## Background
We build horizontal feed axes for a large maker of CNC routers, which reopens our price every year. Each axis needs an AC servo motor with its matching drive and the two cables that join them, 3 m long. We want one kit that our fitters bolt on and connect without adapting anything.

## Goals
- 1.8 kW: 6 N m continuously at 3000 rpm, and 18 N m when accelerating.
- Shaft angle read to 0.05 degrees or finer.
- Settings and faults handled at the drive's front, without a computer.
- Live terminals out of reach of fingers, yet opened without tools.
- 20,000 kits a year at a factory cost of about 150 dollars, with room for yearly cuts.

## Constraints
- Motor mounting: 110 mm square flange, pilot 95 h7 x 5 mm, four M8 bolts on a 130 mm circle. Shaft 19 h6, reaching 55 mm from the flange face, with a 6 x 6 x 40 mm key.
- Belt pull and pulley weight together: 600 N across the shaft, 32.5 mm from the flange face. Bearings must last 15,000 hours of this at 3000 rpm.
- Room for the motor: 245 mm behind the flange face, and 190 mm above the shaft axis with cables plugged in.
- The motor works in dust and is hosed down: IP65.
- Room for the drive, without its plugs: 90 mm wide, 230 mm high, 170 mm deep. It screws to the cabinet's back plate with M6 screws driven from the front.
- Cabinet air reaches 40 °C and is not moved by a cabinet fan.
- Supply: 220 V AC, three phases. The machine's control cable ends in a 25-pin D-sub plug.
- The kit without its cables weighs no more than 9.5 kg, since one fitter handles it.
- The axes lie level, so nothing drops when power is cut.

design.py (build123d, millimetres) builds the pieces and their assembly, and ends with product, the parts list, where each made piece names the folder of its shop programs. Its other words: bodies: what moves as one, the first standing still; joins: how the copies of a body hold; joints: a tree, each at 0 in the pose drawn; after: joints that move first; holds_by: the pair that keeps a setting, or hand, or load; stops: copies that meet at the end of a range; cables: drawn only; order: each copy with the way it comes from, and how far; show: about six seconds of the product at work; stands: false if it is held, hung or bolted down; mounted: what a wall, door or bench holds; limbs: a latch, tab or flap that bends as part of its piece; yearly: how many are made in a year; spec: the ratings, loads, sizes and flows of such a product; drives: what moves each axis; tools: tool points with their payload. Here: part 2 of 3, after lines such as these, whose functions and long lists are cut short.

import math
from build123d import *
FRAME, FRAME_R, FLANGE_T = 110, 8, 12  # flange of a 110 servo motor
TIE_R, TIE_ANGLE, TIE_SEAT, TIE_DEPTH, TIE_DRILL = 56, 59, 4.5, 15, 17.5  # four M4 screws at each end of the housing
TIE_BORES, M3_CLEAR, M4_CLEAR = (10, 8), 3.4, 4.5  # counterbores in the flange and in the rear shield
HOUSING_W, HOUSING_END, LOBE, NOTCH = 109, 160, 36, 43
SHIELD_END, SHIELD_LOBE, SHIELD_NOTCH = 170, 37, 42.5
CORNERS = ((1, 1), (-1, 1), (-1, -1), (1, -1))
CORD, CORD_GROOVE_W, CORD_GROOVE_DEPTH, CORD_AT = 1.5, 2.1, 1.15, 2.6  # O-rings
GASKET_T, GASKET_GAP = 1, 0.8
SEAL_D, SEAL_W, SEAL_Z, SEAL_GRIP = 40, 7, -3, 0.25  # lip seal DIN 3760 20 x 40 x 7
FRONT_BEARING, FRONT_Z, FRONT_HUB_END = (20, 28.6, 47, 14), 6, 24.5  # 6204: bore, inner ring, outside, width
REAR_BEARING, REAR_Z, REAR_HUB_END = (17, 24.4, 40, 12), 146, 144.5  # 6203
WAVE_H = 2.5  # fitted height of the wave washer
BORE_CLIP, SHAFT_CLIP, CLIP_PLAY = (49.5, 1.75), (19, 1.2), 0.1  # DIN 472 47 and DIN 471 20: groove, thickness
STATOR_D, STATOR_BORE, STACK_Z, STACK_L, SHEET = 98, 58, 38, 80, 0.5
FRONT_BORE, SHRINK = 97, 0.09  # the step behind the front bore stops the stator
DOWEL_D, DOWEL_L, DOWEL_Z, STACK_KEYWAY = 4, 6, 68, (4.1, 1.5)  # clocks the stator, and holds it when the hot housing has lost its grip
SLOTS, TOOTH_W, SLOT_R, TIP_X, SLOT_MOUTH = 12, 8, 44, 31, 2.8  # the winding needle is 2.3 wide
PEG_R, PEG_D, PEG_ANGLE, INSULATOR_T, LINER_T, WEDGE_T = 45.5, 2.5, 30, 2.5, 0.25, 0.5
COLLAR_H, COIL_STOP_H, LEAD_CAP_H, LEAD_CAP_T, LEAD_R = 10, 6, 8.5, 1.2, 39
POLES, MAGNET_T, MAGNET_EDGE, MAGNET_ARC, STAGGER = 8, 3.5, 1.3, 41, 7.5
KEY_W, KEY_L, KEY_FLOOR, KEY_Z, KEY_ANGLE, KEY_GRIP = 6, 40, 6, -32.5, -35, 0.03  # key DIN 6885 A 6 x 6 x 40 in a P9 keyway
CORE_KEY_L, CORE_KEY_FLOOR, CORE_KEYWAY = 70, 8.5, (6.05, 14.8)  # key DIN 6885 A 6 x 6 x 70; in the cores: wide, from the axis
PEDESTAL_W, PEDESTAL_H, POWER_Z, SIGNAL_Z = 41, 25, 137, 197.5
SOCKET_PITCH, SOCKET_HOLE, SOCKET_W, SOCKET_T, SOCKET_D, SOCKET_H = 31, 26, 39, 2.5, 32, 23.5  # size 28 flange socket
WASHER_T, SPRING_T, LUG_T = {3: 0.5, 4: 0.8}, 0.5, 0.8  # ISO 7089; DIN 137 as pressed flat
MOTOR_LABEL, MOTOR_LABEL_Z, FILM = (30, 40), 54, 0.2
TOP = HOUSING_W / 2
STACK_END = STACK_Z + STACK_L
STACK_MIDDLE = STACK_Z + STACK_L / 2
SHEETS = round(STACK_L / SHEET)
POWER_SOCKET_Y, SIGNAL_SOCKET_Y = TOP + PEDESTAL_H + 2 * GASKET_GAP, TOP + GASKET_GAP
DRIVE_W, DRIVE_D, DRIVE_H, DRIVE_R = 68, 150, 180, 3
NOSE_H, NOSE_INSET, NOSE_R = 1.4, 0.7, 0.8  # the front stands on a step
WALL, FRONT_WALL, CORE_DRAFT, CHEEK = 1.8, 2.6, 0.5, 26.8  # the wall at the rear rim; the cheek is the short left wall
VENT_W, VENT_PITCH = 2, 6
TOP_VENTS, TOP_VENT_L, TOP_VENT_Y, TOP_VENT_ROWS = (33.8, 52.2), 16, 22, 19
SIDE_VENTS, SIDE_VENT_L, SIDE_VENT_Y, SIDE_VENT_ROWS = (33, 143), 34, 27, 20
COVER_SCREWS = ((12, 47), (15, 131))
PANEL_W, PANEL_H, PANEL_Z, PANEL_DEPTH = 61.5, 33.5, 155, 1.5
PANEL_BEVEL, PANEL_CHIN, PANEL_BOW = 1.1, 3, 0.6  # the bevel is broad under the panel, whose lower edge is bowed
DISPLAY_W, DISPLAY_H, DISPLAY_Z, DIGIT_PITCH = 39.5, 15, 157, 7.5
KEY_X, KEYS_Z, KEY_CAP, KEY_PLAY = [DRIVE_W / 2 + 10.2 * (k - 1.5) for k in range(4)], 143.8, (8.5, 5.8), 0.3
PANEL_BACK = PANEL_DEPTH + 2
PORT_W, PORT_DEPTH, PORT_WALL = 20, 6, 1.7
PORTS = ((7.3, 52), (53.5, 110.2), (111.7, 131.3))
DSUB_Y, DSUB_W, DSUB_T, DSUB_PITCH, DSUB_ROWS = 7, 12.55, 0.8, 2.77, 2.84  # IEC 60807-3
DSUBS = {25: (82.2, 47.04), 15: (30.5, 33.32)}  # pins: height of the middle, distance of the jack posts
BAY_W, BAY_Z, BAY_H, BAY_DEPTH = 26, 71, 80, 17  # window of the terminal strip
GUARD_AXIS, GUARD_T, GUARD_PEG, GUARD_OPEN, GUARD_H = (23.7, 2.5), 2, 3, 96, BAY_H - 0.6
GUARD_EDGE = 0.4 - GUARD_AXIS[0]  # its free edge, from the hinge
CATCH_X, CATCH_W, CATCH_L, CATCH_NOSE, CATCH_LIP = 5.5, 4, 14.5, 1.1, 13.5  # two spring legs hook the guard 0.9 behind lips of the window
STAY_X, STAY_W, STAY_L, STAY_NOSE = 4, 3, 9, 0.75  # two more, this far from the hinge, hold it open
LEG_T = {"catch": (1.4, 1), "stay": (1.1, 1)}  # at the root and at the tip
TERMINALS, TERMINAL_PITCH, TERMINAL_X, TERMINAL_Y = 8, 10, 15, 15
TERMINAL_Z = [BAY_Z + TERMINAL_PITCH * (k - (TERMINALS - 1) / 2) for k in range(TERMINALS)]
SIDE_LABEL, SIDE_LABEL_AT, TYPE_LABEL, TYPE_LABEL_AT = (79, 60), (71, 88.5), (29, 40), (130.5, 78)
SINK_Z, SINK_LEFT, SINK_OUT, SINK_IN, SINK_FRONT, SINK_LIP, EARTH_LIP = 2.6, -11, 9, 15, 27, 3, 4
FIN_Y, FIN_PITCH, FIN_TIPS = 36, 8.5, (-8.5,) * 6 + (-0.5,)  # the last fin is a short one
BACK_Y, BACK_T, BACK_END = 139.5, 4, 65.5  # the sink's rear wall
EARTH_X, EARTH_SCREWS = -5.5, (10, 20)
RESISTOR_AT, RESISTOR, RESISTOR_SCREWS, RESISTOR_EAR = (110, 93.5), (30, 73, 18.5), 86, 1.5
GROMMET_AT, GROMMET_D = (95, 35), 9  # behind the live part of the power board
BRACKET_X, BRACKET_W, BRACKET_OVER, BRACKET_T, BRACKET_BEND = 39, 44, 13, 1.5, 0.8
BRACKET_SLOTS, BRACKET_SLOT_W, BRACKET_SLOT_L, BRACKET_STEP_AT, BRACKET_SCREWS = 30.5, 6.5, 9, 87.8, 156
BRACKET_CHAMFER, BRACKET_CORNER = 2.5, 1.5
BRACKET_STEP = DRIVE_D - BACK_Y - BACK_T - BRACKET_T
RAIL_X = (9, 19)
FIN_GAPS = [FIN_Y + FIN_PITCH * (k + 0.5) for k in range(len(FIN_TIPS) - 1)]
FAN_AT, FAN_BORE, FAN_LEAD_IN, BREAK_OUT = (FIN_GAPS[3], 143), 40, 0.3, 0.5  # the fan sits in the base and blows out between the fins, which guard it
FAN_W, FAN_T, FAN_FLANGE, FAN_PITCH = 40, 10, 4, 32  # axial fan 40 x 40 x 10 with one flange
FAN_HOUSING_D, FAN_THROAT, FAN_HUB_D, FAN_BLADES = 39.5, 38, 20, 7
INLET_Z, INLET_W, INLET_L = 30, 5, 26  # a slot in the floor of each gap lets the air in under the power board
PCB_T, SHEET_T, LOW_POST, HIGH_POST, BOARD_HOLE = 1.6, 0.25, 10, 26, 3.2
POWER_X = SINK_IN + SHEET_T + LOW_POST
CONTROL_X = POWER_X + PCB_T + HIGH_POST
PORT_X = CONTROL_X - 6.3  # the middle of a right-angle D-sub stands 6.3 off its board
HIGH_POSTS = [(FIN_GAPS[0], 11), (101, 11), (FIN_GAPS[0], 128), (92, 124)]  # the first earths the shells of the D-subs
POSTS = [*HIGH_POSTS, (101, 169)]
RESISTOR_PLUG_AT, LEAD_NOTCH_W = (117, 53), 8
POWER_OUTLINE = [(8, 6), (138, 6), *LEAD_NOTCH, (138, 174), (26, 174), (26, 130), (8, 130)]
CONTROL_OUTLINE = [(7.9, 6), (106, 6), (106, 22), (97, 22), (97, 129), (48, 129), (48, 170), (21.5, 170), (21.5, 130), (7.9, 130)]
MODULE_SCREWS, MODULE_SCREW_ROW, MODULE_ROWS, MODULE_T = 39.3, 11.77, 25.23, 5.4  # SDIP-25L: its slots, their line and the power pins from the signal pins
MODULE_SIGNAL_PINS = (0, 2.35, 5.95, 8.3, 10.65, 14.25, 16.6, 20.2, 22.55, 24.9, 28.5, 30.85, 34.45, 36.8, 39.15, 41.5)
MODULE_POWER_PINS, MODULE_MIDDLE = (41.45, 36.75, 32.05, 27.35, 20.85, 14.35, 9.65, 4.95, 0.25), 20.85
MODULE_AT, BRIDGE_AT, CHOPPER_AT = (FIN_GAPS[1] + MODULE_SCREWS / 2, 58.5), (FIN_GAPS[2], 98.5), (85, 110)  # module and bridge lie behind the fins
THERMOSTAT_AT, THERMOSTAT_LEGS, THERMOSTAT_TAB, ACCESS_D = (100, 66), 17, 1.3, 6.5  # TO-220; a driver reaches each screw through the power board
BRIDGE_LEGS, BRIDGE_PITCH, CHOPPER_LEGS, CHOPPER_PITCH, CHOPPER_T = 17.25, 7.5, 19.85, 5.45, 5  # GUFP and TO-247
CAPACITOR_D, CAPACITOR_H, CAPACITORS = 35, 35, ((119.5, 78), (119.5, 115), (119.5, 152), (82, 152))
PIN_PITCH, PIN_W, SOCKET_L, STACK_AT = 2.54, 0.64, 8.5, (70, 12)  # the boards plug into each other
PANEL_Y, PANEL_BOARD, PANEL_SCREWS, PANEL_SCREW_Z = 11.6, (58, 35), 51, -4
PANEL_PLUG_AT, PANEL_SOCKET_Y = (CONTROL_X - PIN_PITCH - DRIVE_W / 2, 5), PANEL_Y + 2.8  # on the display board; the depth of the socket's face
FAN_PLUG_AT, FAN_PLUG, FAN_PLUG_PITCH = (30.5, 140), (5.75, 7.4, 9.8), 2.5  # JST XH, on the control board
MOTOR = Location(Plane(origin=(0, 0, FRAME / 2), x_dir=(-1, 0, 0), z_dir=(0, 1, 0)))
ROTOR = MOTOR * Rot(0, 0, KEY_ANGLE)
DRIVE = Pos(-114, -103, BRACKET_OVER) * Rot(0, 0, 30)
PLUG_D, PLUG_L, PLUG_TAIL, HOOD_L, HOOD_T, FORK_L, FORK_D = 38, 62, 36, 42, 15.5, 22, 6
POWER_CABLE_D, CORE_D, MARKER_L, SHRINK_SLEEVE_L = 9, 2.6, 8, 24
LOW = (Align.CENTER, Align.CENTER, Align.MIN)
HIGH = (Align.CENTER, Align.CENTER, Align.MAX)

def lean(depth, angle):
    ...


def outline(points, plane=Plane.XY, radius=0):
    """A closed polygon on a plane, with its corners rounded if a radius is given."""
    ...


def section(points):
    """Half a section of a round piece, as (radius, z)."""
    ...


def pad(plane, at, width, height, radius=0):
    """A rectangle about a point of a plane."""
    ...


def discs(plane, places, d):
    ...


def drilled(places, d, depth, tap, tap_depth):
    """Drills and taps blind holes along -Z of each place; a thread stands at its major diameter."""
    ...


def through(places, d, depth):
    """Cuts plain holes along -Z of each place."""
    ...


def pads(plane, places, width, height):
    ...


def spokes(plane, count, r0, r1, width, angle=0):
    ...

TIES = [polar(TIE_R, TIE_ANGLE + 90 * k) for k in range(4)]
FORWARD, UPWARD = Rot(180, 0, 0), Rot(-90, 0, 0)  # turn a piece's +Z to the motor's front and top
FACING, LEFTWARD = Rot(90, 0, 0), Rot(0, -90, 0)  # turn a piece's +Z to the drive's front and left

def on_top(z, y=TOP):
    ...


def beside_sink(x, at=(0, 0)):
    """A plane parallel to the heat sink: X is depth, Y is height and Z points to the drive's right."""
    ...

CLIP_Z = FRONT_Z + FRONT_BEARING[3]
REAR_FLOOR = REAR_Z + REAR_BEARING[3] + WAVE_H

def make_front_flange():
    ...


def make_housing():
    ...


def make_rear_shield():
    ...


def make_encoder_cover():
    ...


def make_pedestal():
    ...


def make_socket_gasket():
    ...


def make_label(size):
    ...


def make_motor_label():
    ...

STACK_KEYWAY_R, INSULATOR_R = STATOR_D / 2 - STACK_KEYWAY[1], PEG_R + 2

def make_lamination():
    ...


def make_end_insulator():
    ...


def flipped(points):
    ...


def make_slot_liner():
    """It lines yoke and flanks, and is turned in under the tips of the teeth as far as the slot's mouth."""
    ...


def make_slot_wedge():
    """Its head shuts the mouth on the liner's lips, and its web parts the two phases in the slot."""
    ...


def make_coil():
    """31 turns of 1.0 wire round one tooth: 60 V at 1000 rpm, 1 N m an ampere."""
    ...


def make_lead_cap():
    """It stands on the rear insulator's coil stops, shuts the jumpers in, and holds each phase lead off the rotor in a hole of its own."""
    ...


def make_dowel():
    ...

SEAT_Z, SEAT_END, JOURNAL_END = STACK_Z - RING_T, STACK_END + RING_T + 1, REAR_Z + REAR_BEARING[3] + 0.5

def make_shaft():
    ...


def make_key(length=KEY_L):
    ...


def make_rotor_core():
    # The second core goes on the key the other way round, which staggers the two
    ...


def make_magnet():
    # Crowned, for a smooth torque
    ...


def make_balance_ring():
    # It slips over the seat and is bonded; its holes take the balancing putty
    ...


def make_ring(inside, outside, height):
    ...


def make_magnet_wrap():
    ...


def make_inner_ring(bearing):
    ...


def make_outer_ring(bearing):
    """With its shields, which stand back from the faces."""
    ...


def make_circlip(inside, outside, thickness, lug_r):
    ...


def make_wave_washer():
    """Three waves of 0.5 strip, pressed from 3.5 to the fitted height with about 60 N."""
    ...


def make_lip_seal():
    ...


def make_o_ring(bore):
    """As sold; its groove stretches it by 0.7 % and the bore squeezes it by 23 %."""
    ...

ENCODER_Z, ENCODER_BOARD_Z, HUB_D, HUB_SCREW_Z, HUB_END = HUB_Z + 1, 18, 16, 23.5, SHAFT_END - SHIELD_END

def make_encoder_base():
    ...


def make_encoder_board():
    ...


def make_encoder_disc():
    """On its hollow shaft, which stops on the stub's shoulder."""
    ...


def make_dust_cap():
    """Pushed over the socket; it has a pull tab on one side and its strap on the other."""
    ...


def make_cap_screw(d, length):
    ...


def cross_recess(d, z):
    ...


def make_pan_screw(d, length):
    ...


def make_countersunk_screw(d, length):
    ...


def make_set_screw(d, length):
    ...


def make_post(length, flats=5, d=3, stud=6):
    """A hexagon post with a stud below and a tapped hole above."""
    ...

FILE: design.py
# ======== Drive: chassis and cover ========
def sink_outline():
    """The extruded section: a base with serrated fins in front, a flat bay for the resistor, and a rear wall."""
    def fin(y, tip):
        flank = [(SINK_OUT - 0.8 - 1.65 * k, 1.3 - 0.04 * k - 0.35 * (k % 2 == 0)) for k in range(round((SINK_OUT - tip) / 1.65))]
        return [(SINK_OUT, y + 1.5), *[(x, y + t) for x, t in flank], (tip, y + 0.4), (tip, y - 0.4), *[(x, y - t) for x, t in flank[::-1]], (SINK_OUT, y - 1.5)]

    port_x, port_y = COVER_SCREWS[1]
    return [(SINK_LEFT, SINK_FRONT), (SINK_IN, SINK_FRONT), (SINK_IN, port_y - 5), (port_x + 3.5, port_y - 2.5), (port_x + 3.5, port_y + 2.5), (SINK_IN, port_y + 5),
            (SINK_IN, BACK_Y), (BACK_END, BACK_Y), (BACK_END, BACK_Y + BACK_T), (SINK_IN, BACK_Y + BACK_T), (SINK_IN, DRIVE_D), (SINK_LEFT, DRIVE_D),
            (SINK_LEFT, DRIVE_D - SINK_LIP), (SINK_OUT, DRIVE_D - SINK_LIP), *[p for k, tip in [*enumerate(FIN_TIPS)][::-1] for p in fin(FIN_Y + FIN_PITCH * k, tip)],
            (SINK_OUT, SINK_FRONT + EARTH_LIP), (SINK_LEFT, SINK_FRONT + EARTH_LIP)]


MODULE_SLOTS = [(s * MODULE_SCREWS / 2, MODULE_SCREW_ROW - MODULE_ROWS / 2) for s in (-1, 1)]
SEMICONDUCTOR_SCREWS = [(MODULE_AT[0] + u, MODULE_AT[1] + v) for u, v in MODULE_SLOTS] + [BRIDGE_AT, CHOPPER_AT, THERMOSTAT_AT]
RESISTOR_HOLES = [(RESISTOR_AT[0], RESISTOR_AT[1] + s * RESISTOR_SCREWS / 2) for s in (1, -1)]
FAN_HOLES = [(FAN_AT[0] + s * FAN_PITCH / 2, FAN_AT[1] - s * FAN_PITCH / 2) for s in (1, -1)]
INLETS = [(y, INLET_Z) for y in FIN_GAPS]
BRACKET_HOLES = [(BRACKET_X, (DRIVE_H + s * BRACKET_SCREWS) / 2) for s in (1, -1)]
COVER_HOLE, BASE_HOLE = (2.5, 11, 3, 9), (2.5, 8.5, 3, 7.5)  # drill, its depth, tap, its depth; two in the base run out in the short fin's root


def cover_screws(z):
    """The places of the cover's screws, z below its top and as far above its bottom."""
    return [Pos(*p, DRIVE_H - z) for p in COVER_SCREWS] + [Pos(*p, z) * Rot(180, 0, 0) for p in COVER_SCREWS]


def rail_z(y):
    """The heat sink's ends are sawn to the draft of the cover's rails"""
    return SINK_Z + lean(DRIVE_D - y, CORE_DRAFT)


def between_rails(x):
    return outline([(0, rail_z(0)), (DRIVE_D + 1, rail_z(DRIVE_D + 1)), (DRIVE_D + 1, DRIVE_H - rail_z(DRIVE_D + 1)), (0, DRIVE_H - rail_z(0))], Plane.YZ.offset(x))


def make_heat_sink():
    base = SINK_IN - SINK_OUT
    with BuildPart() as part:
        extrude(outline(sink_outline()), DRIVE_H)
        extrude(between_rails(SINK_LEFT), DRIVE_W - SINK_LEFT, dir=(1, 0, 0), mode=Mode.INTERSECT)
        drilled([beside_sink(SINK_IN, p) for p in POSTS + SEMICONDUCTOR_SCREWS + FAN_HOLES], *BASE_HOLE)
        through([beside_sink(SINK_IN, p) for p in RESISTOR_HOLES], 4, base)
        through([beside_sink(SINK_IN, GROMMET_AT)], GROMMET_D, base)
        through([Pos(EARTH_X, SINK_FRONT, z) * FACING for z in EARTH_SCREWS], 4, EARTH_LIP)
        through([Pos(x, BACK_Y, z) * FACING for x, z in BRACKET_HOLES], 4, BACK_T)
        drilled(cover_screws(SINK_Z), *COVER_HOLE)
        # The fan's bore and the inlets pass the base only; the fins run on over them
        through([beside_sink(SINK_IN, FAN_AT)], FAN_BORE, base + BREAK_OUT)
        with Locations(beside_sink(SINK_IN, FAN_AT)):
            Cone(FAN_BORE / 2, FAN_BORE / 2 + FAN_LEAD_IN, FAN_LEAD_IN, align=HIGH, mode=Mode.SUBTRACT)
        with BuildSketch(Plane.YZ.offset(SINK_IN)):
            with Locations(*INLETS):
                SlotOverall(INLET_L, INLET_W, rotation=90)
        extrude(amount=-base - BREAK_OUT, mode=Mode.SUBTRACT)
    return part.part


def front(y):
    """A plane across the drive at depth y, with X to the right and Y up; it faces the front."""
    return Plane.XZ.offset(-y)


def cover_room():
    """What the cover encloses; it widens toward the open rear."""
    with BuildPart() as part:
        wall = WALL + lean(DRIVE_D - FRONT_WALL, CORE_DRAFT)
        plan, side = [[(wall, FRONT_WALL), (size - wall, FRONT_WALL), (size - WALL, DRIVE_D), (WALL, DRIVE_D)] for size in (DRIVE_W, DRIVE_H)]
        extrude(outline(plan), DRIVE_H)
        extrude(outline(side, Plane.ZY), DRIVE_W, dir=(1, 0, 0), mode=Mode.INTERSECT)
        fillet([e for e in part.edges() if FRONT_WALL + 1 < e.center().Y < DRIVE_D - 1], 2)
    return part.part


def panel_outline(plane, out=0, chin=0):
    """The panel about its middle, grown by out all round and by chin below."""
    w, top, low = PANEL_W / 2 + out, PANEL_H / 2 + out, -PANEL_H / 2 - out - chin
    bow = PANEL_BOW * (2 if chin else 1)
    with BuildSketch(plane) as sketch:
        with BuildLine():
            Polyline((-w, low + bow / 2), (-w, top), (w, top), (w, low + bow / 2))
            ThreePointArc((w, low + bow / 2), (0, low - bow / 2), (-w, low + bow / 2))
        make_face()
        fillet(sketch.vertices(), 1.6 + out)
    return sketch.sketch


def ovals(plane, places, grow=0):
    """The outline of a key, grown on both sides together."""
    with BuildSketch(plane) as sketch:
        with Locations(*places):
            SlotOverall(KEY_CAP[0] + grow, KEY_CAP[1] + grow)
    return sketch.sketch


def cover_pockets():
    """What is sunk into the cover's front: the panel, three ports and the terminal window."""
    middle = DRIVE_W / 2
    with BuildPart() as part:
        mouth, floor = [Plane(Pos(middle, y, PANEL_Z) * FACING) for y in (0, PANEL_DEPTH)]
        loft([panel_outline(mouth, PANEL_BEVEL, PANEL_CHIN - PANEL_BEVEL), panel_outline(floor)], ruled=True)
        extrude(pad(front(1), (middle, DISPLAY_Z), DISPLAY_W + 0.6, DISPLAY_H + 0.6), 1 - PANEL_BACK)
        extrude(ovals(front(1), [(x, KEYS_Z) for x in KEY_X], KEY_PLAY), 1 - PANEL_BACK)
        for z0, z1 in PORTS:
            extrude(pad(front(0), (PORT_X, (z0 + z1) / 2), PORT_W, z1 - z0), -PORT_DEPTH, taper=1.5)
        for z, posts in DSUBS.values():
            extrude(pad(front(PORT_DEPTH), (PORT_X, z), DSUB_W + 0.7, posts + 6.6, 1), -PORT_WALL)
        # The port for the serial option is blanked by a knock-out on four bridges
        with BuildSketch(front(PORT_DEPTH)):
            with Locations((PORT_X, sum(PORTS[2]) / 2)):
                Rectangle(15, 16.4)
                Rectangle(12.6, 14, mode=Mode.SUBTRACT)
                Rectangle(16, 1, mode=Mode.SUBTRACT)
                Rectangle(1, 17, mode=Mode.SUBTRACT)
        extrude(amount=-PORT_WALL)
        extrude(pad(front(0), (BAY_W / 2 - 2, BAY_Z), BAY_W + 4, BAY_H), -BAY_DEPTH, taper=CORE_DRAFT)
    return part.part


PANEL_BOSSES = [((DRIVE_W + s * PANEL_SCREWS) / 2, PANEL_Z + PANEL_SCREW_Z) for s in (-1, 1)]
TOP_VENT_PLACES = [(x, TOP_VENT_Y + VENT_PITCH * k) for x in TOP_VENTS for k in range(TOP_VENT_ROWS)]
SIDE_VENT_DEPTHS = [SIDE_VENT_Y + VENT_PITCH * k for k in range(SIDE_VENT_ROWS)]


def make_drive_cover():
    hinge_x, hinge_y = GUARD_AXIS
    with BuildPart() as part:
        left = lean(CHEEK - NOSE_H, 0.6)
        extrude(outline([(left, NOSE_H), (DRIVE_W, NOSE_H), (DRIVE_W, DRIVE_D), (-lean(DRIVE_D - CHEEK, 0.6), DRIVE_D)]), DRIVE_H)
        fillet([e for e in part.edges() if NOSE_H + 1 < e.center().Y < DRIVE_D - 1], DRIVE_R)
        extrude(pad(front(NOSE_H), ((DRIVE_W + left) / 2, DRIVE_H / 2), DRIVE_W - left - 2 * NOSE_INSET, DRIVE_H - 2 * NOSE_INSET, DRIVE_R - NOSE_INSET), NOSE_H)
        fillet(part.faces().sort_by(Axis.Y)[0].edges(), NOSE_R)
        add(cover_room(), mode=Mode.SUBTRACT)
        # Rails that lie on the ends of the heat sink
        rail = [(2, 1), (BACK_Y - 4, 1), (BACK_Y - 4, rail_z(BACK_Y - 4)), (2, rail_z(2))]
        for points in (rail, [(y, DRIVE_H - z) for y, z in rail]):
            extrude(outline(points, Plane.YZ.offset(RAIL_X[0])), RAIL_X[1] - RAIL_X[0], dir=(1, 0, 0))
        # The left side is open for the heat sink, and the rear is notched for the bracket
        extrude(outline([(-5, CHEEK), (6, CHEEK), (6, 50), (SINK_OUT, 54), (SINK_OUT, DRIVE_D), (-5, DRIVE_D)]), DRIVE_H, mode=Mode.SUBTRACT)
        w = BRACKET_W / 2 + 0.5
        extrude(outline([(BRACKET_X - w, DRIVE_D - 4), (BRACKET_X + w, DRIVE_D - 4), (BRACKET_X + w + 2, DRIVE_D), (BRACKET_X - w - 2, DRIVE_D)]), DRIVE_H, mode=Mode.SUBTRACT)
        # Behind the front: the walls of its pockets, the lips for the guard's catches and the display board's bosses
        extrude(pad(front(2), (DRIVE_W / 2, PANEL_Z), PANEL_W + 1.5, PANEL_H + 3), 2 - PANEL_BACK, taper=1)
        extrude(pad(front(2), (PORT_X, (PORTS[0][0] + PORTS[2][1]) / 2), PORT_W + 2 * PORT_WALL, PORTS[2][1] - PORTS[0][0] + 2 * PORT_WALL), 2 - PORT_DEPTH - PORT_WALL, taper=1)
        extrude(pad(front(2), (BAY_W / 2 + 2, BAY_Z), BAY_W, BAY_H + 4), -3, taper=1)
        extrude(pads(front(2), [(CATCH_X, BAY_Z + s * (BAY_H / 2 + 0.5)) for s in (1, -1)], CATCH_W + 3, 2.8), 2 - CATCH_LIP, taper=1)
        extrude(discs(front(2), PANEL_BOSSES, 6.4), 2 + PCB_T - PANEL_Y, taper=1)
        extrude(discs(front(PANEL_Y - PCB_T), PANEL_BOSSES, 2.4), 7, taper=CORE_DRAFT, mode=Mode.SUBTRACT)
        add(cover_pockets(), mode=Mode.SUBTRACT)
        # Seats for the guard's pegs, open to the inside
        for s in (1, -1):
            extrude(pad(front(hinge_y - GUARD_PEG / 2 - 0.1), (hinge_x, BAY_Z + s * (BAY_H / 2 + 0.7)), GUARD_PEG + 0.3, 3), -5, mode=Mode.SUBTRACT)
        # Vents
        for plane in (Plane.XY, Plane.XY.offset(DRIVE_H - 4)):
            with BuildSketch(plane):
                with Locations(*TOP_VENT_PLACES):
                    SlotOverall(TOP_VENT_L, VENT_W)
            extrude(amount=4, mode=Mode.SUBTRACT)
        with BuildSketch(Plane.YZ.offset(DRIVE_W)):
            with Locations(*[(y, z) for y in SIDE_VENT_DEPTHS for z in SIDE_VENTS]):
                SlotOverall(SIDE_VENT_L, VENT_W, rotation=90)
            with Locations(*[(y, sum(SIDE_VENTS) / 2) for y in SIDE_VENT_DEPTHS[-4:]]):
                SlotOverall(64, VENT_W, rotation=90)
        extrude(amount=-4, mode=Mode.SUBTRACT)
        extrude(pad(Plane.YZ.offset(DRIVE_W), SIDE_LABEL_AT, SIDE_LABEL[0] + 1.5, SIDE_LABEL[1] + 1.5, 2), -0.3, mode=Mode.SUBTRACT)
        with Locations(*cover_screws(0)):
            CounterSinkHole(1.7, 3.36, 4, counter_sink_angle=90)
    return part.part


CATCH_AT, CATCH_LEAN, CATCH_RAMP = CATCH_X - GUARD_AXIS[0], 0.15, 40
CATCH_CREST, STAY_CREST = GUARD_AXIS[1] - CATCH_LIP - lean(CATCH_NOSE, CATCH_RAMP), 1.3 - STAY_L
GUARD_LEGS = {"catch": (CATCH_AT, CATCH_W, CATCH_L, CATCH_CREST), "stay": (-STAY_X, STAY_W, STAY_L, STAY_CREST)}  # from the hinge, wide, long, crest of the nose


def make_terminal_guard():
    """About its hinge: X across, Y along the pin, Z to the front."""
    edge = GUARD_H / 2
    with BuildPart() as part:
        extrude(pad(Plane.XY, (GUARD_EDGE / 2, 0), -GUARD_EDGE, GUARD_H), GUARD_T)
        extrude(pad(Plane.XY, (GUARD_EDGE + 0.75, 0), 1.5, GUARD_H), -6, taper=1)
        Cylinder(GUARD_T, GUARD_H, rotation=(90, 0, 0))
        Cylinder(GUARD_PEG / 2, BAY_H + 3, rotation=(90, 0, 0))
        for s in (1, -1):
            # Spring legs
            for leg, (x, width, length, _) in GUARD_LEGS.items():
                root, tip = LEG_T[leg]
                loft([pad(Plane.XY, (x, s * (edge - CATCH_LEAN - root / 2)), width + 0.4, root), pad(Plane.XY.offset(-length), (x, s * (edge - tip / 2)), width, tip)], ruled=True)
            # A catch's nose goes in over a long ramp and lets go over a steep one, at a pull of about 10 N
            nose = [(-0.3, CATCH_CREST + lean(CATCH_NOSE + 0.3, CATCH_RAMP)), (CATCH_NOSE, CATCH_CREST), (CATCH_NOSE, CATCH_CREST - 0.3), (-0.3, -CATCH_L)]
            extrude(outline([(s * (edge + y), z) for y, z in nose], Plane.YZ.offset(CATCH_AT)), CATCH_W / 2 - 0.1, both=True)
            # A stay's cone rides along the window's end, and springs out in front of the cover at 85 degrees
            with Locations(Pos(-STAY_X, s * (edge - 0.2), STAY_CREST) * Rot(-90 * s, 0, 0)):
                Cone(1.25, 0.3, STAY_NOSE + 0.2, align=LOW)
    return part.part


def make_overlay():
    with BuildPart() as part:
        extrude(panel_outline(Plane.XY, -0.1), FILM, dir=(0, 0, 1))
        extrude(pad(Plane.XY, (0, DISPLAY_Z - PANEL_Z), DISPLAY_W, DISPLAY_H), FILM, mode=Mode.SUBTRACT)
        extrude(ovals(Plane.XY, [(x - DRIVE_W / 2, KEYS_Z - PANEL_Z) for x in KEY_X], KEY_PLAY), FILM, mode=Mode.SUBTRACT)
    return part.part


KEY_FACE_Y, KEY_FLANGE, KEY_FLANGE_T = 0.3, (9.4, 8.4), 0.9  # the faces lie behind the cover's front
KEY_TRAVEL, SWITCH_H, PLUNGER_D, PLUNGER_FOOT, PLUNGER_GRIP = 0.25, 7, 3.5, 4.6, 0.2  # tactile switch PTS645
KEY_H = PANEL_BACK + 0.1 - KEY_FACE_Y


def make_key_cap():
    """Its face is at z = 0. The oval hole keeps it upright and the flange keeps it in; it is stretched over the switch's plunger."""
    back = Plane.XY.offset(-KEY_H)
    with BuildPart() as part:
        extrude(ovals(back, [(0, 0)]), KEY_H, taper=CORE_DRAFT)
        fillet(part.edges().group_by(Axis.Z)[-1], 0.4)
        extrude(pad(back, (0, 0), *KEY_FLANGE, 1), -KEY_FLANGE_T, dir=(0, 0, 1))
        with Locations((0, 0, KEY_FACE_Y - (PANEL_Y - PCB_T - SWITCH_H))):
            Cylinder((PLUNGER_D - PLUNGER_GRIP) / 2, KEY_H, align=HIGH, mode=Mode.SUBTRACT)
    return part.part


def make_side_label():
    return make_label(SIDE_LABEL)


def make_type_label():
    return make_label(TYPE_LABEL)


def make_bracket():
    """Flat on the heat sink at z = 0, with both ends stepped back to the wall."""
    t, end, step = BRACKET_T, DRIVE_H / 2 + BRACKET_OVER, BRACKET_STEP_AT
    half = [(step, 0), (step, BRACKET_STEP), (end, BRACKET_STEP), (end, BRACKET_STEP + t), (step - t, BRACKET_STEP + t), (step - t, t)]
    with BuildPart() as part:
        with BuildSketch(Plane.YZ) as side:
            Polygon(*half, *[(-y, z) for y, z in half[::-1]], align=None)
            for corners, radius in (((half[0], half[4]), BRACKET_BEND + t), ((half[1], half[5]), BRACKET_BEND)):
                fillet([v for v in side.vertices() if any(math.dist((abs(v.X), v.Y), c) < 0.01 for c in corners)], radius)
        extrude(amount=BRACKET_W / 2, both=True)
        with BuildSketch():
            with GridLocations(BRACKET_SLOTS, 2 * end, 2, 2):
                SlotOverall(2 * BRACKET_SLOT_L, BRACKET_SLOT_W, rotation=90)
            with GridLocations(0, BRACKET_SCREWS, 1, 2):
                Circle(M4_CLEAR / 2)
        extrude(amount=10, mode=Mode.SUBTRACT)
        corners = part.edges().filter_by(Axis.Z).filter_by(lambda e: abs(e.center().Y) > end - 0.01)
        chamfer([e for e in corners if abs(e.center().X) > BRACKET_W / 2 - 0.01], BRACKET_CHAMFER)
        fillet([e for e in part.edges().filter_by(Axis.Z) if abs(e.center().Y) > end - 0.01 and abs(e.center().X) < BRACKET_SLOTS / 2], BRACKET_CORNER)
    return part.part

def make_braking_resistor():
    w, h, t = RESISTOR
    ear = RESISTOR_SCREWS / 2 + 5.5
    with BuildPart() as part:
        Box(w, h, t, align=LOW)
        fillet(part.edges().group_by(Axis.Z)[-1] + part.edges().filter_by(Axis.Z), 2)
        extrude(outline([(w / 2, -h / 2), (w / 2, h / 2), (11, ear), (-11, ear), (-w / 2, h / 2), (-w / 2, -h / 2), (-11, -ear), (11, -ear)]), RESISTOR_EAR)
        with BuildSketch():
            with GridLocations(0, 2 * ear, 1, 2):
                SlotCenterToCenter(2 * ear - RESISTOR_SCREWS, M4_CLEAR, rotation=90)
        extrude(amount=RESISTOR_EAR, mode=Mode.SUBTRACT)
    return part.part


def make_grommet():
    r, t = GROMMET_D / 2, SINK_IN - SINK_OUT
    with BuildPart() as part:
        revolve(section([(3, -1.2), (r + 1.2, -1.2), (r + 1.2, 0), (r, 0), (r, t), (r + 1.2, t), (r + 1.2, t + 1.2), (3, t + 1.2)]), Axis.Z)
    return part.part


def make_fan_frame():
    """Its round housing goes into the heat sink's bore, and its flange lies on the inner face. It blows toward -Z, past four struts."""
    r, mouth = FAN_HOUSING_D / 2, FAN_FLANGE - FAN_T
    with BuildPart() as part:
        extrude(pad(Plane.XY, (0, 0), FAN_W, FAN_W, 3), FAN_FLANGE)
        revolve(section([(0, 0), (r, 0), (r, mouth + 0.4), (r - 0.4, mouth), (0, mouth)]), Axis.Z)
        through([Pos(0, 0, FAN_FLANGE)], FAN_THROAT, FAN_T)
        through([Pos(sx * FAN_PITCH / 2, sy * FAN_PITCH / 2, FAN_FLANGE) for sx, sy in CORNERS], M3_CLEAR, FAN_FLANGE)
        extrude(spokes(Plane.XY.offset(mouth), 4, FAN_HUB_D / 2 - 1, r - 0.5, 2, 45), 1)
        revolve(section([(0, mouth), (FAN_HUB_D / 2, mouth), (FAN_HUB_D / 2, mouth + 1), (4, mouth + 1), (4, 2), (0, 2)]), Axis.Z)
    return part.part


def make_fan_impeller():
    """It turns anticlockwise about Z, on the bearing tube of its frame."""
    low, high = FAN_FLANGE - FAN_T + 1.6, FAN_FLANGE - 0.5
    with BuildPart() as part:
        with PolarLocations(FAN_THROAT / 2 - 5, FAN_BLADES):
            Box(12, 11, 0.8, rotation=(35, 0, 0))
        Cylinder(FAN_THROAT / 2 - 0.6, FAN_T, mode=Mode.INTERSECT)
        revolve(section([(4.05, low), (FAN_HUB_D / 2, low), (FAN_HUB_D / 2, high), (0, high), (0, 2.1), (4.05, 2.1)]), Axis.Z)
    return part.part


# ======== Drive: boards ========
SHEET_FRONT, SHEET_BACK, SHEET_FOOT, SHEET_TOP = SINK_FRONT + 1, 125, 4, 174
FLAP_H, FLAP_BEND, FLAP_RELIEF, FLAP_NOTCH_W, FLAP_NOTCH_DEPTH = 9.5, 0.5, 1.5, 4, 6  # the fan's leads lie in the notch
MODULE_BODY, BRIDGE_BODY, CHOPPER_PAD, THERMOSTAT_BODY = (44.4, 22), (25, 35), (22, 27), (10, 15.6)
CHOPPER_BODY, THERMOSTAT_MIDDLE = -4.5, -5  # the middle of each body, from its screw
SHEET_WINDOWS = [(MODULE_AT, MODULE_BODY), (BRIDGE_AT, BRIDGE_BODY), ((CHOPPER_AT[0], CHOPPER_AT[1] + CHOPPER_BODY), CHOPPER_PAD),
                 ((THERMOSTAT_AT[0], THERMOSTAT_AT[1] + THERMOSTAT_MIDDLE), THERMOSTAT_BODY),
                 (FAN_AT, (FAN_W, FAN_W)), (((FIN_GAPS[0] + FIN_GAPS[-1]) / 2, INLET_Z), (FIN_GAPS[-1] - FIN_GAPS[0] + INLET_W, INLET_L))]
SHEET_HOLES = [(p, M3_CLEAR) for p in POSTS] + [(GROMMET_AT, GROMMET_D + 4)]


def flap(plane, edge, way):
    """The section of a flap that stands up at an edge of the sheet; the sheet lies that way from it."""
    inside, foot = edge + way * SHEET_T, edge + way * FLAP_RELIEF
    with BuildSketch(plane) as sketch:
        Polygon((foot, 0), (edge, 0), (edge, FLAP_H), (inside, FLAP_H), (inside, SHEET_T), (foot, SHEET_T), align=None)
        for corner, radius in (((edge, 0), FLAP_BEND + SHEET_T), ((inside, SHEET_T), FLAP_BEND)):
            fillet(sketch.vertices().sort_by_distance(corner)[0], radius)
    return sketch.sketch


def make_insulating_sheet():
    """Its flaps close the gap under the power board in front and above, so that the fan draws its air along the heat sink."""
    left, top = SHEET_FRONT + FLAP_RELIEF, SHEET_TOP - FLAP_RELIEF
    with BuildPart() as part:
        extrude(outline([(left, SHEET_FOOT), (SHEET_BACK, SHEET_FOOT), (SHEET_BACK, top), (left, top)]), SHEET_T)
        extrude(flap(Plane.XZ.offset(-SHEET_FOOT), SHEET_FRONT, 1), top - SHEET_FOOT, dir=(0, 1, 0))
        extrude(flap(Plane.YZ.offset(left), SHEET_TOP, -1), SHEET_BACK - left, dir=(1, 0, 0))
        with Locations((SHEET_FRONT, FAN_PLUG_AT[1], FLAP_H)):
            Box(FLAP_RELIEF, FLAP_NOTCH_W, FLAP_NOTCH_DEPTH, align=HIGH, mode=Mode.SUBTRACT)
        for at, (width, height) in SHEET_WINDOWS:
            extrude(pad(Plane.XY, at, width + 1, height + 1), SHEET_T, mode=Mode.SUBTRACT)
        for at, d in SHEET_HOLES:
            through([Pos(*at, SHEET_T)], d, SHEET_T)
    return part.part


def make_board(points, holes):
    with BuildPart() as part:
        extrude(outline(points, radius=1), PCB_T, dir=(0, 0, 1))
        for at, d in holes:
            through([Pos(*at, PCB_T)], d, PCB_T)
    return part.part


POWER_HOLES = [(p, BOARD_HOLE) for p in POSTS] + [(p, ACCESS_D) for p in SEMICONDUCTOR_SCREWS]
MODULE_SIGNAL_LEGS = [(x - MODULE_MIDDLE, -MODULE_ROWS / 2) for x in MODULE_SIGNAL_PINS]
MODULE_POWER_LEGS = [(x - MODULE_MIDDLE, MODULE_ROWS / 2) for x in MODULE_POWER_PINS]
CHOPPER_PINS = [(CHOPPER_PITCH * k, -CHOPPER_LEGS) for k in (-1, 0, 1)]
THERMOSTAT_PINS = [(s * 2.54, -THERMOSTAT_LEGS) for s in (1, -1)]
RESISTOR_PINS = [(s * 3.96, 0) for s in (1, -1)]
# The holes for heavy pins: a part's place, its pins and the drill
HEAVY_PINS = [((TERMINAL_Y, 0), [(0, z) for z in TERMINAL_Z], 2.2), *[(at, [(-5, 0), (5, 0)], 2) for at in CAPACITORS], (RESISTOR_PLUG_AT, RESISTOR_PINS, 1.7),
              (MODULE_AT, MODULE_POWER_LEGS, 1.5), (CHOPPER_AT, CHOPPER_PINS, 1.5), (THERMOSTAT_AT, THERMOSTAT_PINS, 1.1)]
POWER_PIN_HOLES = [((y + u, z + v), d) for (y, z), pins, d in HEAVY_PINS for u, v in pins]
# The control board's parts face the power board, so its outline is drawn with the depth running to -X
CONTROL_EDGE, CONTROL_HOLES = [(-u, v) for u, v in CONTROL_OUTLINE], [((-u, v), BOARD_HOLE) for u, v in HIGH_POSTS]
DSUB_ROWS_X = -(CONTROL_OUTLINE[0][0] + 7.7 + DSUB_ROWS / 2)
CONTROL_PIN_HOLES = [((DSUB_ROWS_X, z + s * posts / 2), 3.2) for z, posts in DSUBS.values() for s in (1, -1)]
PANEL_OUTLINE = [(sx * PANEL_BOARD[0] / 2, sy * PANEL_BOARD[1] / 2) for sx, sy in CORNERS]
PANEL_HOLES = [((s * PANEL_SCREWS / 2, PANEL_SCREW_Z), BOARD_HOLE) for s in (-1, 1)]


def make_power_board():
    return make_board(POWER_OUTLINE, POWER_HOLES + POWER_PIN_HOLES)


def make_control_board():
    return make_board(CONTROL_EDGE, CONTROL_HOLES + CONTROL_PIN_HOLES)


def make_display_board():
    return make_board(PANEL_OUTLINE, PANEL_HOLES)


def legs(places, toward, width=0.8, z=2.5, foot=0):
    """Leads that leave a package sideways and are bent up to the power board, which lies on their shoulders."""
    level = Plane.XY.offset(z)
    extrude(pads(level, [(x + toward[0] / 2, y + toward[1] / 2) for x, y in places], abs(toward[0]) + 0.8, abs(toward[1]) + 0.8), 0.6)
    extrude(pads(level, places, *((0.8, width) if toward[0] else (width, 0.8))), POWER_X - SINK_IN - foot - z)


def make_power_module():
    with BuildPart() as part:
        Box(*MODULE_BODY, MODULE_T, align=LOW)
        with BuildSketch():
            with Locations(*[(x + math.copysign(2, x), y) for x, y in MODULE_SLOTS]):
                SlotCenterToCenter(4, 3.5)
        extrude(amount=MODULE_T, mode=Mode.SUBTRACT)
        legs(MODULE_SIGNAL_LEGS, (0, 2))
        legs(MODULE_POWER_LEGS, (0, -2), 2.4)
    return part.part


def make_rectifier():
    with BuildPart() as part:
        Box(*BRIDGE_BODY, MODULE_T, align=LOW)
        through([Pos(0, 0, MODULE_T)], 3.2, MODULE_T)
        legs([(-BRIDGE_LEGS, BRIDGE_PITCH * k) for k in range(-2, 3)], (5, 0), 2.4)
    return part.part


CHOPPER_PAD_T, CHOPPER_PAD_GAP, CHOPPER_HOLE = 0.5, MODULE_T - CHOPPER_T, 3.6  # the transistor's screw squeezes its pad by a fifth


def make_brake_transistor():
    with BuildPart() as part:
        with Locations((0, CHOPPER_BODY)):
            Box(16, 21, CHOPPER_T, align=LOW)
        through([Pos(0, 0, CHOPPER_T)], CHOPPER_HOLE, CHOPPER_T)
        legs(CHOPPER_PINS, (0, 5), 2.4, foot=CHOPPER_PAD_GAP)
    return part.part


def make_transistor_pad():
    """The transistor's back is its collector; the pad keeps it off the earthed heat sink, and stands 3 beyond it all round."""
    with BuildPart() as part:
        extrude(pad(Plane.XY, (0, CHOPPER_BODY), *CHOPPER_PAD), CHOPPER_PAD_T)
        through([Pos(0, 0, CHOPPER_PAD_T)], CHOPPER_HOLE, CHOPPER_PAD_T)
    return part.part


def make_thermostat():
    with BuildPart() as part:
        with Locations((0, THERMOSTAT_MIDDLE)):
            Box(*THERMOSTAT_BODY, THERMOSTAT_TAB, align=LOW)
        with Locations((0, -8.3)):
            Box(10, 9, 4.5, align=LOW)
        through([Pos(0, 0, THERMOSTAT_TAB)], 3.6, THERMOSTAT_TAB)
        legs(THERMOSTAT_PINS, (0, 4.5), 1.6)
        extrude(pads(Plane.XY.offset(POWER_X - SINK_IN), THERMOSTAT_PINS, 0.8, 0.6), PCB_T + 1)
    return part.part


def make_bus_capacitor():
    with BuildPart() as part:
        r = CAPACITOR_D / 2
        revolve(section([(0, 0), (r, 0), (r, 3), (r - 0.8, 4), (r, 5), (r, CAPACITOR_H - 1), (r - 1, CAPACITOR_H), (r - 3, CAPACITOR_H), (r - 3, CAPACITOR_H - 0.4), (0, CAPACITOR_H - 0.4)]), Axis.Z)
    return part.part


def make_case(width, length, height):
    """The case of a relay or of a potted supply."""
    with BuildPart() as part:
        Box(width, length, height, align=LOW)
        fillet(part.edges().filter_by(Axis.Z), 0.8)
    return part.part


def pin_grid(plane, pins, width):
    """Two rows at 2.54 pitch, along X."""
    with BuildSketch(plane) as sketch:
        with GridLocations(PIN_PITCH, PIN_PITCH, pins // 2, 2):
            Rectangle(width, width)
    return sketch.sketch


def make_stacking_header():
    """Its long pins reach 6 into the socket under the control board."""
    reach = HIGH_POST - SOCKET_L
    with BuildPart() as part:
        for z in (0, reach - 0.3 - PIN_PITCH):
            extrude(pad(Plane.XY.offset(z), (0, 0), 10 * PIN_PITCH, 2 * PIN_PITCH), PIN_PITCH)
        extrude(pin_grid(Plane.XY, 20, PIN_W), reach + 6)
    return part.part


def make_pin_socket(pins):
    """It is entered along -Z, at z = 0, and its contacts close on the pins."""
    with BuildPart() as part:
        Box(pins / 2 * PIN_PITCH, 2 * PIN_PITCH, SOCKET_L, align=HIGH)
        extrude(pin_grid(Plane.XY, pins, PIN_W), -7, mode=Mode.SUBTRACT)
        extrude(pin_grid(Plane.XY, pins, 1.9), -0.6, taper=40, mode=Mode.SUBTRACT)
    return part.part


def make_box_header():
    """Its shroud leads the control board's socket onto the pins as the cover slides home."""
    with BuildPart() as part:
        Box(20.3, 8.9, 9, align=LOW)
        extrude(pad(Plane.XY.offset(2.5), (0, 0), 17.9, 6.5), 6.5, mode=Mode.SUBTRACT)
        extrude(pad(Plane.XY.offset(9), (0, 0), 19.5, 8.1), -0.8, taper=45, mode=Mode.SUBTRACT)
        extrude(pin_grid(Plane.XY, 10, PIN_W), 8.5)
    return part.part


def make_terminal_strip():
    """In the drive's own axes, about the middle of the row. Its back wall bears the guard's hinge, and its end walls stop the guard."""
    length, back = TERMINALS * TERMINAL_PITCH - 1, POWER_X - TERMINAL_X
    hinge, shut = GUARD_AXIS[1] + GUARD_T + 0.1 - TERMINAL_Y, GUARD_AXIS[1] - TERMINAL_Y
    with BuildPart() as part:
        extrude(outline([(-6.5, 0.5), (back - 1.5, 0.5), (back - 1.5, hinge), (back, hinge), (back, 7.5), (-6.5, 7.5)]), length / 2, both=True)
        barriers = [(-3, TERMINAL_PITCH * (k - TERMINALS / 2)) for k in range(1, TERMINALS)]
        extrude(pads(Plane.YZ.offset(-6.5), barriers, 7.2, 1), back + 6.5)
        for s in (1, -1):
            extrude(outline([(-6.5, 0.5), (-6.5, shut), (-2.5, shut), (-2.5, -2), (back, -2), (back, 0.5)], Plane.XY.offset(s * (length / 2 - 0.4))), 0.4, both=True)
        through([Pos(0, 0.5, z - BAY_Z) * FACING for z in TERMINAL_Z], 5.6, 6.6)
        extrude(pads(Plane.YZ, [(0, z - BAY_Z) for z in TERMINAL_Z], 1, 7.2), back, mode=Mode.SUBTRACT)
    return part.part


def make_terminal_plate():
    """It passes through the strip's back wall to the board."""
    back = POWER_X - TERMINAL_X
    with BuildPart() as part:
        extrude(pad(Plane.XY, ((back - 5) / 2, 0), back + 5, 7.2), 1)
        Cylinder(2.8, 2, align=HIGH)
        through([Pos(0, 0, 1)], 4, 3)
    return part.part


def make_terminal_screw():
    with BuildPart() as part:
        add(make_pan_screw(4, 7))
        Cylinder(4.1, 4, align=LOW, mode=Mode.SUBTRACT)
        Box(7.2, 7.2, 0.8, align=LOW)
        with Locations((0, 0, 0.8)):
            Cone(3.4, 2.6, 2.6, align=LOW)
        cross_recess(4, 3.4)
    return part.part


def dee(pins, inset=0):
    """The D of a D-sub; its long side is toward +Y."""
    w, h = DSUBS[pins][1] / 2 - 4.1 - inset, 3.95 - inset
    return outline([(w, h), (-w, h), (lean(2 * h, 10) - w, -h), (w - lean(2 * h, 10), -h)], radius=2.4 - inset)


def dsub_contacts(pins):
    long = (pins + 1) // 2
    return [(DSUB_PITCH * (k - (n - 1) / 2), y) for n, y in ((long, DSUB_ROWS / 2), (long - 1, -DSUB_ROWS / 2)) for k in range(n)]


def make_dsub_shell(pins):
    posts = DSUBS[pins][1]
    with BuildPart() as part:
        extrude(pad(Plane.XY, (0, 0), posts + 6, DSUB_W, 1), -DSUB_T)
        extrude(dee(pins), 6)
        extrude(dee(pins, 0.5), 6, both=True, mode=Mode.SUBTRACT)
        through([Pos(s * posts / 2, 0) for s in (1, -1)], 3.1, DSUB_T)
    return part.part


def make_dsub_insert(pins):
    posts = DSUBS[pins][1]
    with BuildPart() as part:
        with Locations((0, 0, -DSUB_T)):
            Box(posts + 6, 12.6, 12, align=HIGH)
        extrude(dee(pins, 0.5), 6.1, both=True)
        through([Pos(*p, 6.1) for p in dsub_contacts(pins)], 1.3, 5)
        through([Pos(s * posts / 2, 0, -DSUB_T) for s in (1, -1)], 2.85, 7)
    return part.part


DISPLAY_T = PANEL_Y - PCB_T - PANEL_DEPTH - 0.1


def segments():
    with BuildSketch() as sketch:
        with GridLocations(DIGIT_PITCH, 0, 5, 1):
            with GridLocations(0, 4.3, 1, 3):
                Rectangle(3, 0.9)
            with GridLocations(4.2, 4.3, 2, 2):
                Rectangle(0.9, 3.6)
            with Locations((3.3, -4.3)):
                Circle(0.45)
    return sketch.sketch


def make_display():
    """Five seven-segment digits with their points, in a block of three and one of two."""
    with BuildPart() as part:
        extrude(pad(Plane.XY.offset(1), (0, 0), DISPLAY_W, DISPLAY_H), DISPLAY_T - 1)
        extrude(segments(), DISPLAY_T, mode=Mode.SUBTRACT)
        extrude(pad(Plane.XY.offset(DISPLAY_T), (DIGIT_PITCH / 2 + 0.6, 0), 0.3, DISPLAY_H), -1, mode=Mode.SUBTRACT)
    return part.part


def make_display_segments():
    """The resin that fills the block's light channels."""
    with BuildPart() as part:
        Box(DISPLAY_W, DISPLAY_H, 1, align=LOW)
        extrude(segments(), DISPLAY_T)
    return part.part


def make_key_switch():
    with BuildPart() as part:
        Box(6, 6, 3.5, align=LOW)
        a, b = PLUNGER_D / 2 + 0.04, PLUNGER_FOOT / 2 + 0.04
        revolve(section([(0, 1 - KEY_TRAVEL), (b, 1 - KEY_TRAVEL), (b, 3), (a, 3), (a, 3.5), (0, 3.5)]), Axis.Z, mode=Mode.SUBTRACT)
    return part.part


def make_key_plunger():
    """The switch's own dome holds its foot against the lid."""
    with BuildPart() as part:
        revolve(section([(0, 1), (PLUNGER_FOOT / 2, 1), (PLUNGER_FOOT / 2, 3), (PLUNGER_D / 2, 3), (PLUNGER_D / 2, SWITCH_H), (0, SWITCH_H)]), Axis.Z)
    return part.part


# ======== Ends of the extension cables ========
def make_elbow_plug():
    """Size 28: it mates along -X, and the cable leaves along +Y."""
    r, face = PLUG_D / 2, Plane.YZ.offset(-PLUG_L)
    with BuildPart() as part:
        rings = [(0, 0), (0, r - 1.5), (1, r - 0.7), (7, r - 0.7), (7, r), (15, r), (15, r - 0.7), (21, r - 0.7), (22, r - 3.5),
                 (25, r - 3.5), (26, r - 1), (41, r - 1), (42, 14.5), (PLUG_L, 14.5), (PLUG_L, 0)]
        revolve(outline([(x - PLUG_L, y) for x, y in rings]), Axis.X)
        Sphere(14.4)
        revolve(outline([(0, 0), (14.2, 0), (14.2, 17), (15.2, 17.5), (15.2, 23), (13, PLUG_TAIL - 3), (7, PLUG_TAIL), (0, PLUG_TAIL)]), Axis.Y)
        # The gland nut has eight flats and a rib on each corner; a grub screw locks the elbow
        nut = Plane.XZ.offset(-23)
        with BuildSketch(nut):
            RegularPolygon(17, 8, rotation=22.5)
        extrude(amount=-8)
        extrude(spokes(nut, 8, 15, 18, 2, 22.5), -8)
        with Locations((-16, 0, 13)):
            Cylinder(2.6, 2.2, align=LOW)
        extrude(pad(Plane.XY.offset(15.2), (-16, 0), 0.8, 5.2), -0.7, mode=Mode.SUBTRACT)
        for start, length, radius in ((7, 8, r), (26, 15, r - 1)):
            with BuildSketch(face.offset(start)):
                with PolarLocations(radius, 36, 5):
                    Rectangle(1, 1, rotation=45)
            extrude(amount=length, mode=Mode.SUBTRACT)
        extrude(discs(face, [(0, 0)], SOCKET_D), 16, mode=Mode.SUBTRACT)
    return part.part


def make_plug_insert(pins, pin_d):
    face = Plane.YZ.offset(-PLUG_L)
    with BuildPart() as part:
        extrude(discs(face, [(0, 0)], 26), 16)
        extrude(discs(face, pins, pin_d + 0.4), 12, mode=Mode.SUBTRACT)
    return part.part


# Two screws hold the hood's halves together, and two lock it to the jack posts
HOOD_SCREWS = [Pos(27, s * 6, HOOD_T / 2 - 2.6) for s in (1, -1)] + [Pos(11.5, s * DSUBS[15][1] / 2) * Rot(0, 90, 0) for s in (1, -1)]


def make_hood():
    """It mates along -X; the cable leaves along +X."""
    w = DSUBS[15][1] / 2 + 4
    half = [(0, -w), (12, -w), (13, 6 - w), (HOOD_L - 4, -8), (HOOD_L, -7)]
    plan = outline(half + flipped(half))
    seam = pad(Plane.XY, (HOOD_L / 2 + 1, 0), HOOD_L, 2 * w + 2) - offset(plan, -0.4)
    with BuildPart() as part:
        extrude(plan, HOOD_T / 2, both=True)
        chamfer(part.edges().group_by(Axis.Z)[-1] + part.edges().group_by(Axis.Z)[0], 0.8)
        extrude(pad(Plane.XY.offset(HOOD_T / 2), (12, 0), 10, 18), -0.4, mode=Mode.SUBTRACT)
        extrude(pad(Plane.XY.offset(HOOD_T / 2), (27, 0), 5, 4), -0.4, mode=Mode.SUBTRACT)
        through([place * Pos(0, 0, 4) for place in HOOD_SCREWS], 5.8, 4)
        through(HOOD_SCREWS, 2.9, 8.5)
        # The seam between its halves
        extrude(seam, 0.15, both=True, mode=Mode.SUBTRACT)
    return part.part


def make_hood_shell():
    """The 15-pin plug with its two locking screws, about its own mating axis."""
    posts = DSUBS[15][1]
    with BuildPart() as part:
        extrude(pad(Plane.XY, (0, 0), posts + 6, DSUB_W, 1), DSUB_T)
        extrude(dee(15, -0.5), 6.5)
        extrude(Pos(0, 0, DSUB_T) * dee(15), 6, mode=Mode.SUBTRACT)
        extrude(discs(Plane.XY, dsub_contacts(15), 1), 5.5)
        extrude(discs(Plane.XY, [(s * posts / 2, 0) for s in (1, -1)], 2.85), 5)
    return part.part


def make_fork():
    with BuildPart() as part:
        with BuildSketch():
            Polygon((-FORK_L, -3.6), (-14, -3.6), (-11, -1.5), (-11, 1.5), (-14, 3.6), (-FORK_L, 3.6), align=None)
            with Locations((-FORK_L, 0)):
                SlotOverall(13, 4.3, mode=Mode.SUBTRACT)
        extrude(amount=0.4, both=True)
    return part.part


def make_fork_sleeve():
    with BuildPart() as part:
        revolve(outline([(-11, 0), (-11, 2.1), (-6, 2.1), (-5, FORK_D / 2), (0, FORK_D / 2), (0, 0)]), Axis.X)
    return part.part


# ======== Places ========
POWER_SOCKET, SIGNAL_SOCKET = MOTOR * on_top(POWER_Z, POWER_SOCKET_Y), MOTOR * on_top(SIGNAL_Z, SIGNAL_SOCKET_Y)
ENCODER, LEAD_CAP_Z = Pos(0, 0, SHIELD_END), STACK_END + INSULATOR_T + COIL_STOP_H
POWER_BOARD = DRIVE * beside_sink(POWER_X)
POWER_TOP = POWER_BOARD * Pos(0, 0, PCB_T)
CONTROL_BOARD = DRIVE * beside_sink(CONTROL_X + PCB_T) * Rot(0, 180, 0)
FAN = DRIVE * beside_sink(SINK_IN, FAN_AT)
DISPLAY_BOARD = DRIVE * Pos(DRIVE_W / 2, PANEL_Y, PANEL_Z) * FACING
DSUB = {pins: DRIVE * Pos(PORT_X, DSUB_Y, z) * FACING * Rot(0, 0, 90) for pins, (z, _) in DSUBS.items()}
RESISTOR_PLACE = DRIVE * beside_sink(SINK_OUT, RESISTOR_AT) * Rot(0, 180, 0)
RESISTOR_EARS = [RESISTOR_PLACE * Pos(0, s * RESISTOR_SCREWS / 2, RESISTOR_EAR) for s in (1, -1)]
BRACKET = DRIVE * Pos(BRACKET_X, BACK_Y + BACK_T, DRIVE_H / 2) * Rot(-90, 0, 0)
GUARD = DRIVE * Pos(*GUARD_AXIS, BAY_Z) * FACING
KEY_CAPS = [DRIVE * Pos(x, KEY_FACE_Y, KEYS_Z) * FACING for x in KEY_X]
KEY_SWITCHES = [DRIVE * Pos(x, PANEL_Y - PCB_T, KEYS_Z) * FACING for x in KEY_X]
PANEL_HEADER = DISPLAY_BOARD * Pos(*PANEL_PLUG_AT) * FORWARD * Rot(0, 0, 90)
ALONG_X = Rot(0, 90, 0)
SQUEEZE = Pos(0, 0, -(GASKET_T + GASKET_GAP) / 2)  # a gasket under the face that presses it


if __name__ == "__main__":
    lamination, insulator, liner, coil, magnet = make_lamination(), make_end_insulator(), make_slot_liner(), make_coil(), make_magnet()
    core, balance_ring, socket_gasket, dust_cap, key_cap = make_rotor_core(), make_balance_ring(), make_socket_gasket(), make_dust_cap(), make_key_cap()
    m4x20, m4x16, m4x10 = [make_cap_screw(4, length) for length in (20, 16, 10)]
    m3x6, m3x8, m3x10, m3x35 = [make_pan_screw(3, length) for length in (6, 8, 10, 35)]
    m4x6, m4x8 = [make_pan_screw(4, length) for length in (6, 8)]
    tapping, countersunk, set_screw = make_pan_screw(2.9, 8), make_countersunk_screw(3, 10), make_set_screw(3, 4)
    washer3, washer4, spring3, spring4 = make_ring(3.2, 7, WASHER_T[3]), make_ring(4.3, 9, WASHER_T[4]), make_ring(3.2, 7, SPRING_T), make_ring(4.3, 9, SPRING_T)
    low_post, high_post, jack_post = make_post(LOW_POST), make_post(HIGH_POST), make_post(5.8, 4.75, 2.85)
    capacitor, supply, marker = make_bus_capacitor(), make_case(24, 37, 15), make_ring(CORE_D, 4.2, MARKER_L)
    plate, terminal_screw, switch, plunger = make_terminal_plate(), make_terminal_screw(), make_key_switch(), make_key_plunger()
    elbow, fork, sleeve = make_elbow_plug(), make_fork(), make_fork_sleeve()
    middle, wedge = Pos(0, 0, STACK_MIDDLE), make_slot_wedge()
    rings = [ROTOR * Pos(0, 0, STACK_Z), ROTOR * Pos(0, 0, STACK_END) * FORWARD]
    assembly = Compound(children=[
        MOTOR * make_housing(),  # Housing-1
        MOTOR * make_front_flange(),  # Front flange-1
        MOTOR * make_rear_shield(),  # Rear shield-1
        MOTOR * make_encoder_cover(),  # Encoder cover-1
        MOTOR * on_top(POWER_Z, TOP + GASKET_GAP) * make_pedestal(),  # Pedestal-1
        MOTOR * on_top(MOTOR_LABEL_Z) * make_motor_label(),  # Motor label-1
        *[MOTOR * Pos(0, 0, STACK_Z + SHEET * k) * lamination for k in range(SHEETS)],  # Lamination
        *[MOTOR * place * insulator for place in (Pos(0, 0, STACK_Z) * Rot(0, 0, 2 * PEG_ANGLE) * FORWARD, Pos(0, 0, STACK_END))],  # End insulator
        *[MOTOR * middle * Rot(0, 0, 360 / SLOTS * (k + 0.5)) * liner for k in range(SLOTS)],  # Slot liner
        *[MOTOR * middle * Rot(0, 0, 360 / SLOTS * k) * coil for k in range(SLOTS)],  # Coil
        *[MOTOR * middle * Rot(0, 0, 360 / SLOTS * (k + 0.5)) * wedge for k in range(SLOTS)],  # Slot wedge
        MOTOR * Pos(0, 0, LEAD_CAP_Z) * make_lead_cap(),  # Lead cap-1
        MOTOR * on_top(DOWEL_Z, STACK_KEYWAY_R + 0.1) * make_dowel(),  # Stator dowel-1
        ROTOR * make_shaft(),  # Shaft-1
        ROTOR * Pos(KEY_FLOOR, 0, KEY_Z) * Rot(0, 90, 0) * make_key(),  # Key-1
        ROTOR * Pos(CORE_KEY_FLOOR, 0, STACK_MIDDLE) * Rot(0, 90, 0) * make_key(CORE_KEY_L),  # Core key-1
        *[ring * core for ring in rings],  # Rotor core
        *[ring * Rot(0, 0, 360 / POLES * k - STAGGER / 2) * magnet for ring in rings for k in range(POLES)],  # Magnet
        *[ROTOR * Pos(0, 0, z) * balance_ring for z in (SEAT_Z, STACK_END)],  # Balance ring
        ROTOR * Pos(0, 0, SEAT_Z) * make_magnet_wrap(),  # Magnet wrap-1
        ROTOR * Pos(0, 0, FRONT_Z) * make_inner_ring(FRONT_BEARING),  # Front bearing inner-1
        MOTOR * Pos(0, 0, FRONT_Z) * make_outer_ring(FRONT_BEARING),  # Front bearing outer-1
        ROTOR * Pos(0, 0, REAR_Z) * make_inner_ring(REAR_BEARING),  # Rear bearing inner-1
        MOTOR * Pos(0, 0, REAR_Z) * make_outer_ring(REAR_BEARING),  # Rear bearing outer-1
        MOTOR * Pos(0, 0, CLIP_Z) * make_circlip(42, BORE_CLIP[0], BORE_CLIP[1], 20.5),  # Bore circlip-1
        ROTOR * Pos(0, 0, FRONT_Z - SHAFT_CLIP[1]) * make_circlip(SHAFT_CLIP[0], 24, SHAFT_CLIP[1], 12),  # Shaft circlip-1
        MOTOR * Pos(0, 0, REAR_FLOOR - WAVE_H) * make_wave_washer(),  # Wave washer-1

        MOTOR * Pos(0, 0, SEAL_Z) * make_lip_seal(),  # Lip seal-1
        MOTOR * Pos(0, 0, FLANGE_T + CORD_AT) * make_o_ring(FRONT_BORE),  # Front O-ring-1
        MOTOR * Pos(0, 0, HOUSING_END - CORD_AT) * make_o_ring(STATOR_D),  # Rear O-ring-1
        *[MOTOR * Pos(*p, TIE_SEAT) * FORWARD * m4x20 for p in TIES],  # Flange screw
        *[MOTOR * Pos(*p, SHIELD_END - TIE_SEAT) * m4x16 for p in TIES],  # Shield screw
        MOTOR * ENCODER * make_encoder_base(),  # Encoder base-1
        MOTOR * ENCODER * Pos(0, 0, ENCODER_BOARD_Z) * make_encoder_board(),  # Encoder board-1
        ROTOR * ENCODER * make_encoder_disc(),  # Encoder disc-1
